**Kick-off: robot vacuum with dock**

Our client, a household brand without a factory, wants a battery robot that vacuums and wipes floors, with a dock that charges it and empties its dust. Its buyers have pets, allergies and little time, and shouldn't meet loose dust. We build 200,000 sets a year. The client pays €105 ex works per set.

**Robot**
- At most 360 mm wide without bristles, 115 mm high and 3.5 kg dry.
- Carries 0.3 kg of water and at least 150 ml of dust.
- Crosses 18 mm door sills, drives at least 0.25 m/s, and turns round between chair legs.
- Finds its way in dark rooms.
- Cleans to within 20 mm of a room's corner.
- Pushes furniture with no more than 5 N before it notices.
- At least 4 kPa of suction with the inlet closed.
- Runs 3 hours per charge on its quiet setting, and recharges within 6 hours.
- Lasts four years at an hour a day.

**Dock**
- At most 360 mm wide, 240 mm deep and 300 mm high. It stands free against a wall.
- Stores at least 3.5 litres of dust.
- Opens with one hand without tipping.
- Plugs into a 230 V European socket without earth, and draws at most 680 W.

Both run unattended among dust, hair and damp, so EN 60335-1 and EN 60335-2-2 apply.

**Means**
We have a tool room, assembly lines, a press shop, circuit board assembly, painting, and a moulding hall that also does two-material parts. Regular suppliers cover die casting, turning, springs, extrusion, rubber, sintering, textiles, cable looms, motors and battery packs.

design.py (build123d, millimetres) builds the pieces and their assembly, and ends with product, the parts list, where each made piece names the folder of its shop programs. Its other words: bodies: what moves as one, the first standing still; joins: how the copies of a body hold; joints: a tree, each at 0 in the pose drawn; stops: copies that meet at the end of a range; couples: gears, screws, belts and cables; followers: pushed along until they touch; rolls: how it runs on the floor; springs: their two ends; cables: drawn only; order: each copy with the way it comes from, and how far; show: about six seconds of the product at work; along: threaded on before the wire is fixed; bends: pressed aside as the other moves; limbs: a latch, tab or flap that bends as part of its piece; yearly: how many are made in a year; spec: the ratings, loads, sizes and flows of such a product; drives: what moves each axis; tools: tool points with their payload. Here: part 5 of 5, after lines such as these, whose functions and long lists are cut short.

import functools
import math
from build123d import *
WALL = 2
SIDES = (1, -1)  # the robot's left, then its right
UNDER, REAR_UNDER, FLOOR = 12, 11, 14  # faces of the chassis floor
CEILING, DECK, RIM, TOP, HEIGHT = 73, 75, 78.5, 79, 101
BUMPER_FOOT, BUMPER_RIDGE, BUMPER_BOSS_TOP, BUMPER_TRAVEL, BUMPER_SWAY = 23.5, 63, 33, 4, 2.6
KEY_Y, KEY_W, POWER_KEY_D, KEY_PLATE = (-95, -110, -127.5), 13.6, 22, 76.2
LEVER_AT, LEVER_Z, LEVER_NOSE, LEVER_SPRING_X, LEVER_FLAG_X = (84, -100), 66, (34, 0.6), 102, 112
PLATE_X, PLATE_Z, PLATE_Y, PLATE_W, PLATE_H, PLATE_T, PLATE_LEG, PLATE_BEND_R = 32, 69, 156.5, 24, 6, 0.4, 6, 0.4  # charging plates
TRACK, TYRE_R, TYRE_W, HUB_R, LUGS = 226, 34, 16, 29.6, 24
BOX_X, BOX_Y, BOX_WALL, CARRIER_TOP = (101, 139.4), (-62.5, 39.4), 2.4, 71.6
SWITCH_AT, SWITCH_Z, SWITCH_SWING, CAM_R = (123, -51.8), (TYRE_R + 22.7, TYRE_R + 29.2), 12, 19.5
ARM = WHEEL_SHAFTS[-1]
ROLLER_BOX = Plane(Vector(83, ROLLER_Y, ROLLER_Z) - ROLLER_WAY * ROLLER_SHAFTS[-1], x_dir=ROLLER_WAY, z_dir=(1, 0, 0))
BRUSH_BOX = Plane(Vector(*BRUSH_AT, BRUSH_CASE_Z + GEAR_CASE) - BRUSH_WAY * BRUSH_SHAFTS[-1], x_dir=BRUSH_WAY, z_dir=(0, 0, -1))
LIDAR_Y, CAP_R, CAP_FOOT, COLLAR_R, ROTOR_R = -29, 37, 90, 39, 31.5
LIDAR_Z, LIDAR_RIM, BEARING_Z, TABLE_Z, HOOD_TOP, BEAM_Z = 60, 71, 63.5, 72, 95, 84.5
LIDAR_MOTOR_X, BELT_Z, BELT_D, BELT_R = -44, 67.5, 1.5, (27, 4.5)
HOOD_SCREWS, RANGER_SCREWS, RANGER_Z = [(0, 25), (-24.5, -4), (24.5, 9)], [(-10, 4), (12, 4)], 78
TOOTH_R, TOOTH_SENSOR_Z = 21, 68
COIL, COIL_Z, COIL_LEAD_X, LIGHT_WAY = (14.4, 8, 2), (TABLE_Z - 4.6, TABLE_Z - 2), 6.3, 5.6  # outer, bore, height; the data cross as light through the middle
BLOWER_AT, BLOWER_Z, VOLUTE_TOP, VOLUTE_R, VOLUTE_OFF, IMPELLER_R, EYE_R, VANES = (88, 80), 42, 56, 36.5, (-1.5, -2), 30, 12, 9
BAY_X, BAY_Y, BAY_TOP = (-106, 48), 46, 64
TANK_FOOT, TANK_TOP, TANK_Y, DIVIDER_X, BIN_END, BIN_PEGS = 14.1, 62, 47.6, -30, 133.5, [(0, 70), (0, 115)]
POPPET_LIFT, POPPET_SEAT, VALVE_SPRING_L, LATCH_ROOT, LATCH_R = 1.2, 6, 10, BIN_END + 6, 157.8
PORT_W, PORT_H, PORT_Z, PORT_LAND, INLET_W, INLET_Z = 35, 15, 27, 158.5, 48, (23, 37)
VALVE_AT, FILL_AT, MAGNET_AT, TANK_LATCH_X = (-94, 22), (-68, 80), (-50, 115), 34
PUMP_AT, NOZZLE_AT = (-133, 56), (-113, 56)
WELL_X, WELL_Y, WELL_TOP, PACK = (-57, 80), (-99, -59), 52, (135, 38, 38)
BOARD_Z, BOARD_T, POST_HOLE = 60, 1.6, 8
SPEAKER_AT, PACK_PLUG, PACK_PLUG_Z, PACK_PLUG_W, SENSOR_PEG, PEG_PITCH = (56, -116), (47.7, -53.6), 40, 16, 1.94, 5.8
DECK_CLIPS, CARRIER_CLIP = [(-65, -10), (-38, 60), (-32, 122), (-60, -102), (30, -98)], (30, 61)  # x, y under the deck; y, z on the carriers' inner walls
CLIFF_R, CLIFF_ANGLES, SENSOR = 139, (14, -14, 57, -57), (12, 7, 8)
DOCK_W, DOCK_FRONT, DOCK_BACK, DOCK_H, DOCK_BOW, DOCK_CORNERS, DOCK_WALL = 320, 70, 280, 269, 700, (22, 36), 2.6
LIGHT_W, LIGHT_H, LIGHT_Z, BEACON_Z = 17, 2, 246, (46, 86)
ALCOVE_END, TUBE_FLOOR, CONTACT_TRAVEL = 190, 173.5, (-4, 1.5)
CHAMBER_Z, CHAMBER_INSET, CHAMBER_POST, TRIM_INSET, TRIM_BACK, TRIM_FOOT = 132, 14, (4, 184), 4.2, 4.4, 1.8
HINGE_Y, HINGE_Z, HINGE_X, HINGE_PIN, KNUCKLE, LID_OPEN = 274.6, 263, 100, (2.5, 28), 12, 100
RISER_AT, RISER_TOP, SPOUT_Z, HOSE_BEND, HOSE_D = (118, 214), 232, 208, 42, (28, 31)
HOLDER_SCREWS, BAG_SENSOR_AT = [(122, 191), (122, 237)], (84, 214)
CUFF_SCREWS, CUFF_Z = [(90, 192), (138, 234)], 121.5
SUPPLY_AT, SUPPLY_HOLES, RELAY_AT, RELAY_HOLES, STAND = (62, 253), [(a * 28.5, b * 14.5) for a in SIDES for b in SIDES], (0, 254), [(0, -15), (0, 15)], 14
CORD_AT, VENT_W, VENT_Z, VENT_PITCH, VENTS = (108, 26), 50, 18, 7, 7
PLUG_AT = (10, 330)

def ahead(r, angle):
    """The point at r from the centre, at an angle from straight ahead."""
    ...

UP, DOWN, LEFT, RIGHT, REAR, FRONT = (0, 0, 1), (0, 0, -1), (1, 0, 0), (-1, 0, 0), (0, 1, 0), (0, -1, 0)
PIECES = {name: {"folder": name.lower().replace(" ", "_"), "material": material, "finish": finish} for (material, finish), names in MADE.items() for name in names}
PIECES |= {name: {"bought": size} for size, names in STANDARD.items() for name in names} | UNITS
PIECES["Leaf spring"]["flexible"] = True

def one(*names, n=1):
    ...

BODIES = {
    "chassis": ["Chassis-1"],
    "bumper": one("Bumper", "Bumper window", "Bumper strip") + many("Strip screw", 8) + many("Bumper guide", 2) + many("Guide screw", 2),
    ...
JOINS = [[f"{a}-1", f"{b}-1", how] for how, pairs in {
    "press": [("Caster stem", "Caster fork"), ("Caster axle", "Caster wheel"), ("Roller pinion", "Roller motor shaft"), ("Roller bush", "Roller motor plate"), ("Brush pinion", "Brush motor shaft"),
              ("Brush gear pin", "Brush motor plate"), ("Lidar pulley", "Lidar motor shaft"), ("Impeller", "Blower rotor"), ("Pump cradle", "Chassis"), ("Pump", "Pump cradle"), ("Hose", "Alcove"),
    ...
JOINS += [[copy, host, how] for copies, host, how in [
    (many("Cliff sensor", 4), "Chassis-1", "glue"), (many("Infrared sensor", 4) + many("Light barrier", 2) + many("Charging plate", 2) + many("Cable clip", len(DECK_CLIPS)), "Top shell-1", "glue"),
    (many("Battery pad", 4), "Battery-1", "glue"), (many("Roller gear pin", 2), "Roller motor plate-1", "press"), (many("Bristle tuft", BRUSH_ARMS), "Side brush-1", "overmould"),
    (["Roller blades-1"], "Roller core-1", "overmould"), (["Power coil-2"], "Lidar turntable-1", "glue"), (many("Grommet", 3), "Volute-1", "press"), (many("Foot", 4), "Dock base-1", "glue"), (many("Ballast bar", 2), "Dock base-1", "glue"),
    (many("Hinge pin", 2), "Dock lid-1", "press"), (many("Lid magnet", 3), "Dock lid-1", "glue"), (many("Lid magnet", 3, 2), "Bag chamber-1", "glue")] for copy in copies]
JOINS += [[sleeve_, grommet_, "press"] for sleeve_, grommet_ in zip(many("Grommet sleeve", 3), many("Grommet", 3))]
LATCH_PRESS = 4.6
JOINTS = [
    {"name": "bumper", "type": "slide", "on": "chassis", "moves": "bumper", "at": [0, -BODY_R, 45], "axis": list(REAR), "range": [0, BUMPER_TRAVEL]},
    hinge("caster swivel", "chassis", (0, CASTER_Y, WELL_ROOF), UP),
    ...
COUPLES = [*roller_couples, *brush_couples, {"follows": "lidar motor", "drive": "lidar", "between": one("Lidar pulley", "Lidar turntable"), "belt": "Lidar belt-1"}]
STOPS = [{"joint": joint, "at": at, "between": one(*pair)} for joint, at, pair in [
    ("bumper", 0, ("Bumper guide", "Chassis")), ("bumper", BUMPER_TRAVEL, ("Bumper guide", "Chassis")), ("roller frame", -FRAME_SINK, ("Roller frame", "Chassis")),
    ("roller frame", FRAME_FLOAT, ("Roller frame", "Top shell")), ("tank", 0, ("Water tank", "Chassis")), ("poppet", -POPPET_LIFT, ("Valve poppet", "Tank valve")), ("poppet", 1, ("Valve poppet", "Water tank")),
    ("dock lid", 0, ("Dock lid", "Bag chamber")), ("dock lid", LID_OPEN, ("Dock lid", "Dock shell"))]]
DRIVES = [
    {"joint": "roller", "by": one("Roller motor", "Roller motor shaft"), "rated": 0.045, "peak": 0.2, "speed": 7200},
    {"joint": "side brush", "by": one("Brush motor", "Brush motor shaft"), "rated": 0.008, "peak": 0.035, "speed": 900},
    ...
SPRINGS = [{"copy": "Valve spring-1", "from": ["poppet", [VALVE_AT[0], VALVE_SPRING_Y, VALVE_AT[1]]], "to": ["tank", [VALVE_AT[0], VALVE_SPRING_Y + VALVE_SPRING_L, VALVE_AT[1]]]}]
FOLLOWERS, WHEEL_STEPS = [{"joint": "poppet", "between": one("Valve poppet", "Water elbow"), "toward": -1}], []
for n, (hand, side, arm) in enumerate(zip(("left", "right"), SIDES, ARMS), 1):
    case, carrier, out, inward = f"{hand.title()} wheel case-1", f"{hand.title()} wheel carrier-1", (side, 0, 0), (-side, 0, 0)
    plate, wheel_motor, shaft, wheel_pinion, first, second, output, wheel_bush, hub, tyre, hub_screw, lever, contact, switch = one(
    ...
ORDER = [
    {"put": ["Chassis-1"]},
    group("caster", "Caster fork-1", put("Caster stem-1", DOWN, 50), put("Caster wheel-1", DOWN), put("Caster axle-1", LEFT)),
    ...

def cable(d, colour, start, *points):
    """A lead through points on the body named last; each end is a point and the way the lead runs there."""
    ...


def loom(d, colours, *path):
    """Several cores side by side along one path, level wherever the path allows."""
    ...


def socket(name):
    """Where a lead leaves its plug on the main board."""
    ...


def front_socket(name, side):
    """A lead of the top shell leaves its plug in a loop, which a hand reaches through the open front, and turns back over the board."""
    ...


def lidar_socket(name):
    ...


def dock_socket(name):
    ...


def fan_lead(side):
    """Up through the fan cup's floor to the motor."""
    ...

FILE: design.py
# Rails
#   230 V, 3 A: mains cord -> fused supply (20 V, 1.5 A) and fused relay -> fan motor, which has its own thermal cut-out.
#   20 V, 1.5 A: supply -> dock board -> sprung contacts -> charging plates -> a cut-off MOSFET, on unless the controller opens it, as it does while the dock's fan runs -> the charger.
#     The charger runs from the dock alone: it wakes a flat pack with 0.2 A, then gives 1.2 A up to 16.7 V.
#   5 V, 0.1 A in the dock: its board's step-down converter -> controller, three beacons, lamp, bag sensor, relay input.
#   14.4 V, 3.3 A with all running, 8.1 A with all stalled: battery, with protection and thermistor -> plug with two pins a pole -> 10 A fuse -> main MOSFET
#     -> motor stages, blower and the 5 V converter. The power key or the dock turns the MOSFET on, and the controller holds it; off, the pack gives under 0.1 mA.
#   5 V, 1.5 A: step-down converter -> lidar board, side brush, pump, speaker amplifier and the 3.3 V regulator.
#   3.3 V, 0.5 A: regulator -> controller, Wi-Fi module, gyro, encoders and all sensors.
# Drivers and inputs, by the socket whose cable reaches them
#   left wheel, right wheel: an H-bridge of 3.6 A each (stall 1.2 A), and the Hall encoder to a timer input.
#   roller (JST VH, 10 A): a MOSFET with freewheel diode and shunt (cut off at 3 A). brush: the same (0.4 A). pump: a MOSFET with diode.
#   blower (JST VH, 10 A): 14.4 V, speed input and tacho of its own driver (2.1 A).
#   lidar: 5 V, enable, motor and data to the lidar board. Its bridge drives the fixed coil at 225 kHz, and its MOSFET runs the motor.
#   left sensors: bumper light barrier and front sensor. right sensors: bumper light barrier and wall sensor.
#   left cliffs, right cliffs: two cliff sensors and a wheel drop switch each. rear sensors: two docking receivers and the tank sensor.
#   There is no stop button: the power key, a dropped wheel, a cliff or a stall switches all motor stages off.
ROOF_RUN = (CARRIER_TOP + CEILING) / 2  # thin leads pass between a wheel carrier and the deck
POWER, SIGNAL, PACK_LEADS = "red black", "red white black", "red red white black black"
CLIP_X, CLIFF_ENDS = BOX_X[0] - 3.6, [((*ahead(CLIFF_R, angle), FLOOR + SENSOR[2]), DOWN) for angle in CLIFF_ANGLES]
CABLES = [
    *loom(1.8, PACK_LEADS, socket("battery"), ((65, -66, 63.4), REAR), (56, -55.5, 60), ((*PACK_PLUG, PACK_PLUG_Z + 8), DOWN)),
    *loom(1.8, PACK_LEADS, ((*PACK_PLUG, PACK_PLUG_Z - 16), DOWN), ((PACK_PLUG[0], WELL_Y[1] - 4.2, UNDER + 3.2), FRONT)),
    *loom(1.3, "red black yellow blue", socket("blower"), (50, -48, 68), (76, -6, 69), ((CLIP_X, CARRIER_CLIP[0] - 4, 65), REAR), ((CLIP_X, CARRIER_CLIP[0] + 4, 65), REAR), (80, 50, 68), (62, 68, 69), ((BLOWER_AT[0] - 17, BLOWER_AT[1] - 2, 68.5), LEFT)),
    *loom(1.5, POWER, socket("roller"), (-48, -54, 57), (-28, -50, 43), (12, -42, 41), (31, -28, 47), "roller frame", ((45.2, ROLLER_BOX.origin.Y, ROLLER_BOX.origin.Z), LEFT)),

    *loom(0.8, "red white black yellow blue", *front_socket("lidar", 1), (38, -113, 69.5), ((*DECK_CLIPS[4], 69.5), REAR), (18, -76, 69.5), ((16, -65.3, 62), DOWN), (14, -58, 56), (lidar_socket("main")[0], REAR)),
    *loom(1, POWER, lidar_socket("motor"), ((-29, LIDAR_Y + 8, 46), DOWN), (-36, LIDAR_Y + 4, 40), ((LIDAR_MOTOR_X, LIDAR_Y, LIDAR_Z - 12.3), UP)),
    *loom(0.8, POWER, lidar_socket("coil"), ((28, LIDAR_Y - 3, 54), UP), ((22, LIDAR_Y - 2, 57), RIGHT), ((COIL_LEAD_X, LIDAR_Y, LIDAR_Z), UP), ((COIL_LEAD_X, LIDAR_Y, COIL_Z[0]), UP)),
    *loom(0.8, POWER, "lidar", ((COIL_LEAD_X, LIDAR_Y, TABLE_Z), UP), ((COIL_LEAD_X, LIDAR_Y, RANGER_Z), UP)),
    *loom(0.6, SIGNAL, "lidar", ((0, LIDAR_Y - TOOTH_R, TOOTH_SENSOR_Z), UP), ((0, LIDAR_Y - TOOTH_R, TABLE_Z + WALL), UP), ((0, LIDAR_Y - 12, RANGER_Z + 2), REAR)),
    *loom(1, POWER, socket("pump"), (-86, -68, 66), (-92, -20, 65), ((-CLIP_X, CARRIER_CLIP[0], 64), REAR), (-99.5, 41, 67), (-107, 46, 68), (-122, 47, 58), (-131, 41, 44), ((PUMP_AT[0], PUMP_AT[1] - 8, 33), REAR)),
    *loom(1, POWER, socket("brush"), (-82, -107, 59), (-77, -115, 56), ((BRUSH_BOX.origin.X, BRUSH_BOX.origin.Y, BRUSH_BOX.origin.Z + 12.3), DOWN)),
    *loom(1, POWER, socket("speaker"), (65, -132, 57), (62, -126, 38), ((*SPEAKER_AT, FLOOR + 5), DOWN)),
    *loom(0.8, SIGNAL, socket("left sensors"), (72, -127, 57), (52, -140, 45), (22, -146, 48), ((6, -145, 53), RIGHT)),
    *loom(0.8, SIGNAL, *front_socket("rear sensors", 1), ((*DECK_CLIPS[3], 70.8), REAR), (-61, -62, 70), ((-66, -10, 70.8), REAR), ((-44, 60, 70.8), REAR), ((MAGNET_AT[0], MAGNET_AT[1] - 3.5, 69), REAR)),
    *loom(0.8, SIGNAL, socket("left cliffs"), (55, -137, 56), (42, -137, 38), CLIFF_ENDS[0]),
    *loom(0.8, SIGNAL, socket("right cliffs"), (-28, -145, 56), (-32, -138, 38), CLIFF_ENDS[1]),
    *loom(0.8, SIGNAL, socket("right sensors"), (-80, -121, 62), (-100, -106, 59), (-122, -86, 61), (-127, -74, 70), ((-129, -64, ROOF_RUN), REAR), ((-138, -46, ROOF_RUN), (-1, 1, 0)), (-145, -37, 66), ((-146, -24, 53), REAR)),
    cable(3, "white", ((VALVE_AT[0], BAY_Y - 6, VALVE_AT[1] + 10), UP), (-101, 41.4, 47), (-111, 41.7, 57), (-123, 47, 67), ((PUMP_AT[0] + 2, PUMP_AT[1] - 5.5, FLOOR + 41), DOWN)),
    cable(3, "white", ((PUMP_AT[0] + 2, PUMP_AT[1], FLOOR + 41), UP), (-122, 56, 65), ((*NOZZLE_AT, 55), DOWN), ((*NOZZLE_AT, FLOOR + 8), DOWN)),
    # dock
    cable(6.2, "black", "dock", ((PLUG_AT[0] + 34, PLUG_AT[1], 18), LEFT), (82, 328, 20), ((CORD_AT[0], DOCK_BACK + 16, CORD_AT[1]), FRONT), ((CORD_AT[0], DOCK_BACK - 10, CORD_AT[1]), FRONT)),
    *(cable(2, colour, "dock", ((CORD_AT[0] + way, DOCK_BACK - 10, CORD_AT[1]), FRONT), ((SUPPLY_AT[0] + 31, SUPPLY_AT[1] - 3 * way, 20), RIGHT)) for way, colour in zip(SIDES, ("brown", "blue"))),
    cable(2, "brown", "dock", ((SUPPLY_AT[0] + 27.5, SUPPLY_AT[1] - 3, STAND + 10), UP), (76, 254, 42), (20, 257, 46), ((RELAY_AT[0] + 6, RELAY_AT[1] + 5, STAND + 22), DOWN)),
    cable(2, "brown", "dock", ((RELAY_AT[0] - 6, RELAY_AT[1] + 5, STAND + 22), UP), (-15, 257, 43), (-23, 250, 28), (-27, 240, 12), (-37, 231, 9), *fan_lead(1)),
    cable(2, "blue", "dock", ((SUPPLY_AT[0] + 27.5, SUPPLY_AT[1] + 3, STAND + 10), UP), (76, 257, 45), (20, 254, 51), (-8, 252, 48), (-19, 238, 30), (-24, 226, 12), (-37, 224, 9), *fan_lead(-1)),
    *loom(1.6, POWER, "dock", dock_socket("supply"), (30, 206, 59), (30, 232, 66), (33, 250, 56), ((SUPPLY_AT[0] - 28, SUPPLY_AT[1], STAND + 9), DOWN)),
    *loom(1.2, POWER, "dock", dock_socket("relay"), (0, 228, 54), ((RELAY_AT[0], RELAY_AT[1] - 6, STAND + 22), DOWN)),
    *loom(0.8, SIGNAL, "dock", dock_socket("bag"), (45, 210, 92), ((*BAG_SENSOR_AT, CUFF_Z - 4), UP), ((*BAG_SENSOR_AT, CUFF_Z + WALL), UP)),
    *loom(1, POWER, "dock", dock_socket("lamp"), (-8, 203, 98), (-10, 196, 122), ((-10, 176, CHAMBER_Z - 1.7), FRONT), ((-10, 86, CHAMBER_Z - 1.7), FRONT), ((-9, 79, CHAMBER_Z + 6), UP), ((0, DOCK_FRONT + 7.8, LIGHT_Z - 3.5), UP)),
]
for hand, side, cliff, out in zip(("left", "right"), SIDES, CLIFF_ENDS[2:], ([(57, -138, 57)], [(30, -145, 57), (56, -139, 53)])):
    flank = lambda *points: [(side * x, y, z) for x, y, z in points]
    CABLES += [
        *loom(1, "red black orange white blue", socket(f"{hand} wheel"), *flank((85, -81, 61), (87, -69, 53)), f"{hand} arm", ((side * 86.1, -ARM - 9, TYRE_R + 5), DOWN)),
        *loom(0.8, SIGNAL, socket(f"{hand} cliffs"), *flank(*out, (78, -128, 50), (97, -109, 47), (114, -83, 46)), cliff),
        *loom(0.8, SIGNAL, socket(f"{hand} sensors"), *flank((79, -122, 61), (100, -104, 56), (112, -92, 56)), ((side * (LEVER_FLAG_X + 3.3), -89, CEILING - 8.5), UP)),
        *loom(0.8, "white black", socket(f"{hand} cliffs"), *flank(*out, (79, -127, 53), (102, -106, 54), (120, -86, 60), (124, -75, 69)), ((side * SWITCH_AT[0], -64, ROOF_RUN), REAR),
              ((side * SWITCH_AT[0], SWITCH_AT[1] - 5, ROOF_RUN), REAR), ((side * SWITCH_AT[0], SWITCH_AT[1], SWITCH_Z[1] + 3.5), DOWN)),
        cable(1.6, "red" if side > 0 else "black", *front_socket("charge", 1), ((-64 - side, DECK_CLIPS[3][1], 68.5), REAR), (-65 - side, -62, 68), ((-68 - side, -10, 68), REAR), ((-40 - side, 60, 68.5), REAR), ((-35 - side, 122, 68.5), REAR),
              (side * 26 - 12, 139, 68.5), ((side * PLATE_X - (PLATE_W - PLATE_T) / 2, PLATE_Y - PLATE_LEG, PLATE_Z), REAR)),
        *loom(0.8, SIGNAL, *front_socket("rear sensors", 1), ((-58 + 1.3 * side, DECK_CLIPS[3][1], 68.5), REAR), (-61 + 1.3 * side, -62, 68.5), ((-62 + 1.3 * side, -10, 68.5), REAR), ((-34 + 1.3 * side, 60, 68.5), REAR),
              ((-29 + 1.3 * side, 122, 68.5), REAR), (side * 8 - 6, 135, 68.5), ((side * 12, 149.5, PLATE_Z), REAR)),
    ]

# Each key hangs on two spring arms, and bends down until its tact switch closes.
LIMBS = [{"name": f"{name} key", "of": "Button strip-1", "box": [[-16.4, y0, BOARD_Z], [12, y1, TOP + 1]], "at": [-16.5, y, (DECK + KEY_PLATE) / 2], "axis": list(REAR), "range": [0, 1.5]}
         for name, y, (y0, y1) in zip(("dock", "spot", "power"), KEY_Y, ((-103, -86.2), (-116.2, -103), (-139, -116.2)))]
LIMBS.append({"name": "tank latch", "of": "Tank lid-1", "box": [[TANK_LATCH_X - 6.5, LATCH_ROOT + 0.1, 50], [TANK_LATCH_X + 6.5, 165, CEILING]], "at": [TANK_LATCH_X, LATCH_ROOT, TANK_TOP + 1.25],
              "axis": list(RIGHT), "range": [0, LATCH_PRESS]})
DRIVE_OFF = 200
product = {
    "name": "Lidar vacuum and mop robot with auto-empty dock",
    "yearly": 200000,
    "pieces": PIECES,
    "bodies": BODIES,
    "joins": JOINS,
    "joints": JOINTS,
    "stops": STOPS,
    "couples": COUPLES,
    "followers": FOLLOWERS,
    "springs": SPRINGS,
    "limbs": LIMBS,
    "bends": [one("Leaf spring", "Bumper"), one("Leaf spring", "Bumper window"), one("Bellows", "Roller frame"), one("Bellows", "Roller cover")],
    "drives": DRIVES,
    "tools": [{"on": "Water tank-1", "at": [FILL_AT[0], FILL_AT[1], 40], "payload_kg": 0.3}],
    "rolls": {"along": list(FRONT), "wheels": [["left wheel", "Tyre-1"], ["right wheel", "Tyre-2"], ["caster roll", "Caster wheel-1"]]},
    "cables": CABLES,
    "order": ORDER,
    "show": [
        {"move": {"lidar": 180, "dock fan": 720}, "light": True, "seconds": 0.8},
        {"move": {"roll": DRIVE_OFF, "dock": DRIVE_OFF, "lidar": 720, "side brush": 720, "roller": 1440, "blower": 2880}, "seconds": 2.2, "steady": True},
        {"move": {"bumper": BUMPER_TRAVEL, "lidar": 780}, "seconds": 0.25},
        {"move": {"bumper": 0, "lidar": 840}, "seconds": 0.25},
        {"move": {"dock lid": LID_OPEN, "lidar": 1040}, "seconds": 0.8},
        {"move": {"roll": 0, "dock": 0, "dock lid": 0, "lidar": 1440}, "seconds": 1.5},
    ],
    "spec": {"grams": 2950 + 3850, "size": [None, None, DOCK_H], "volts": 230, "watts": 680, "run_hours": 3,
             "flows": [{"of": "air", "bar": 0.18, "in": [0, ALCOVE_END - 8, PORT_Z], "out": [*RISER_AT, CHAMBER_Z - 4], "bore": 22}]},
}
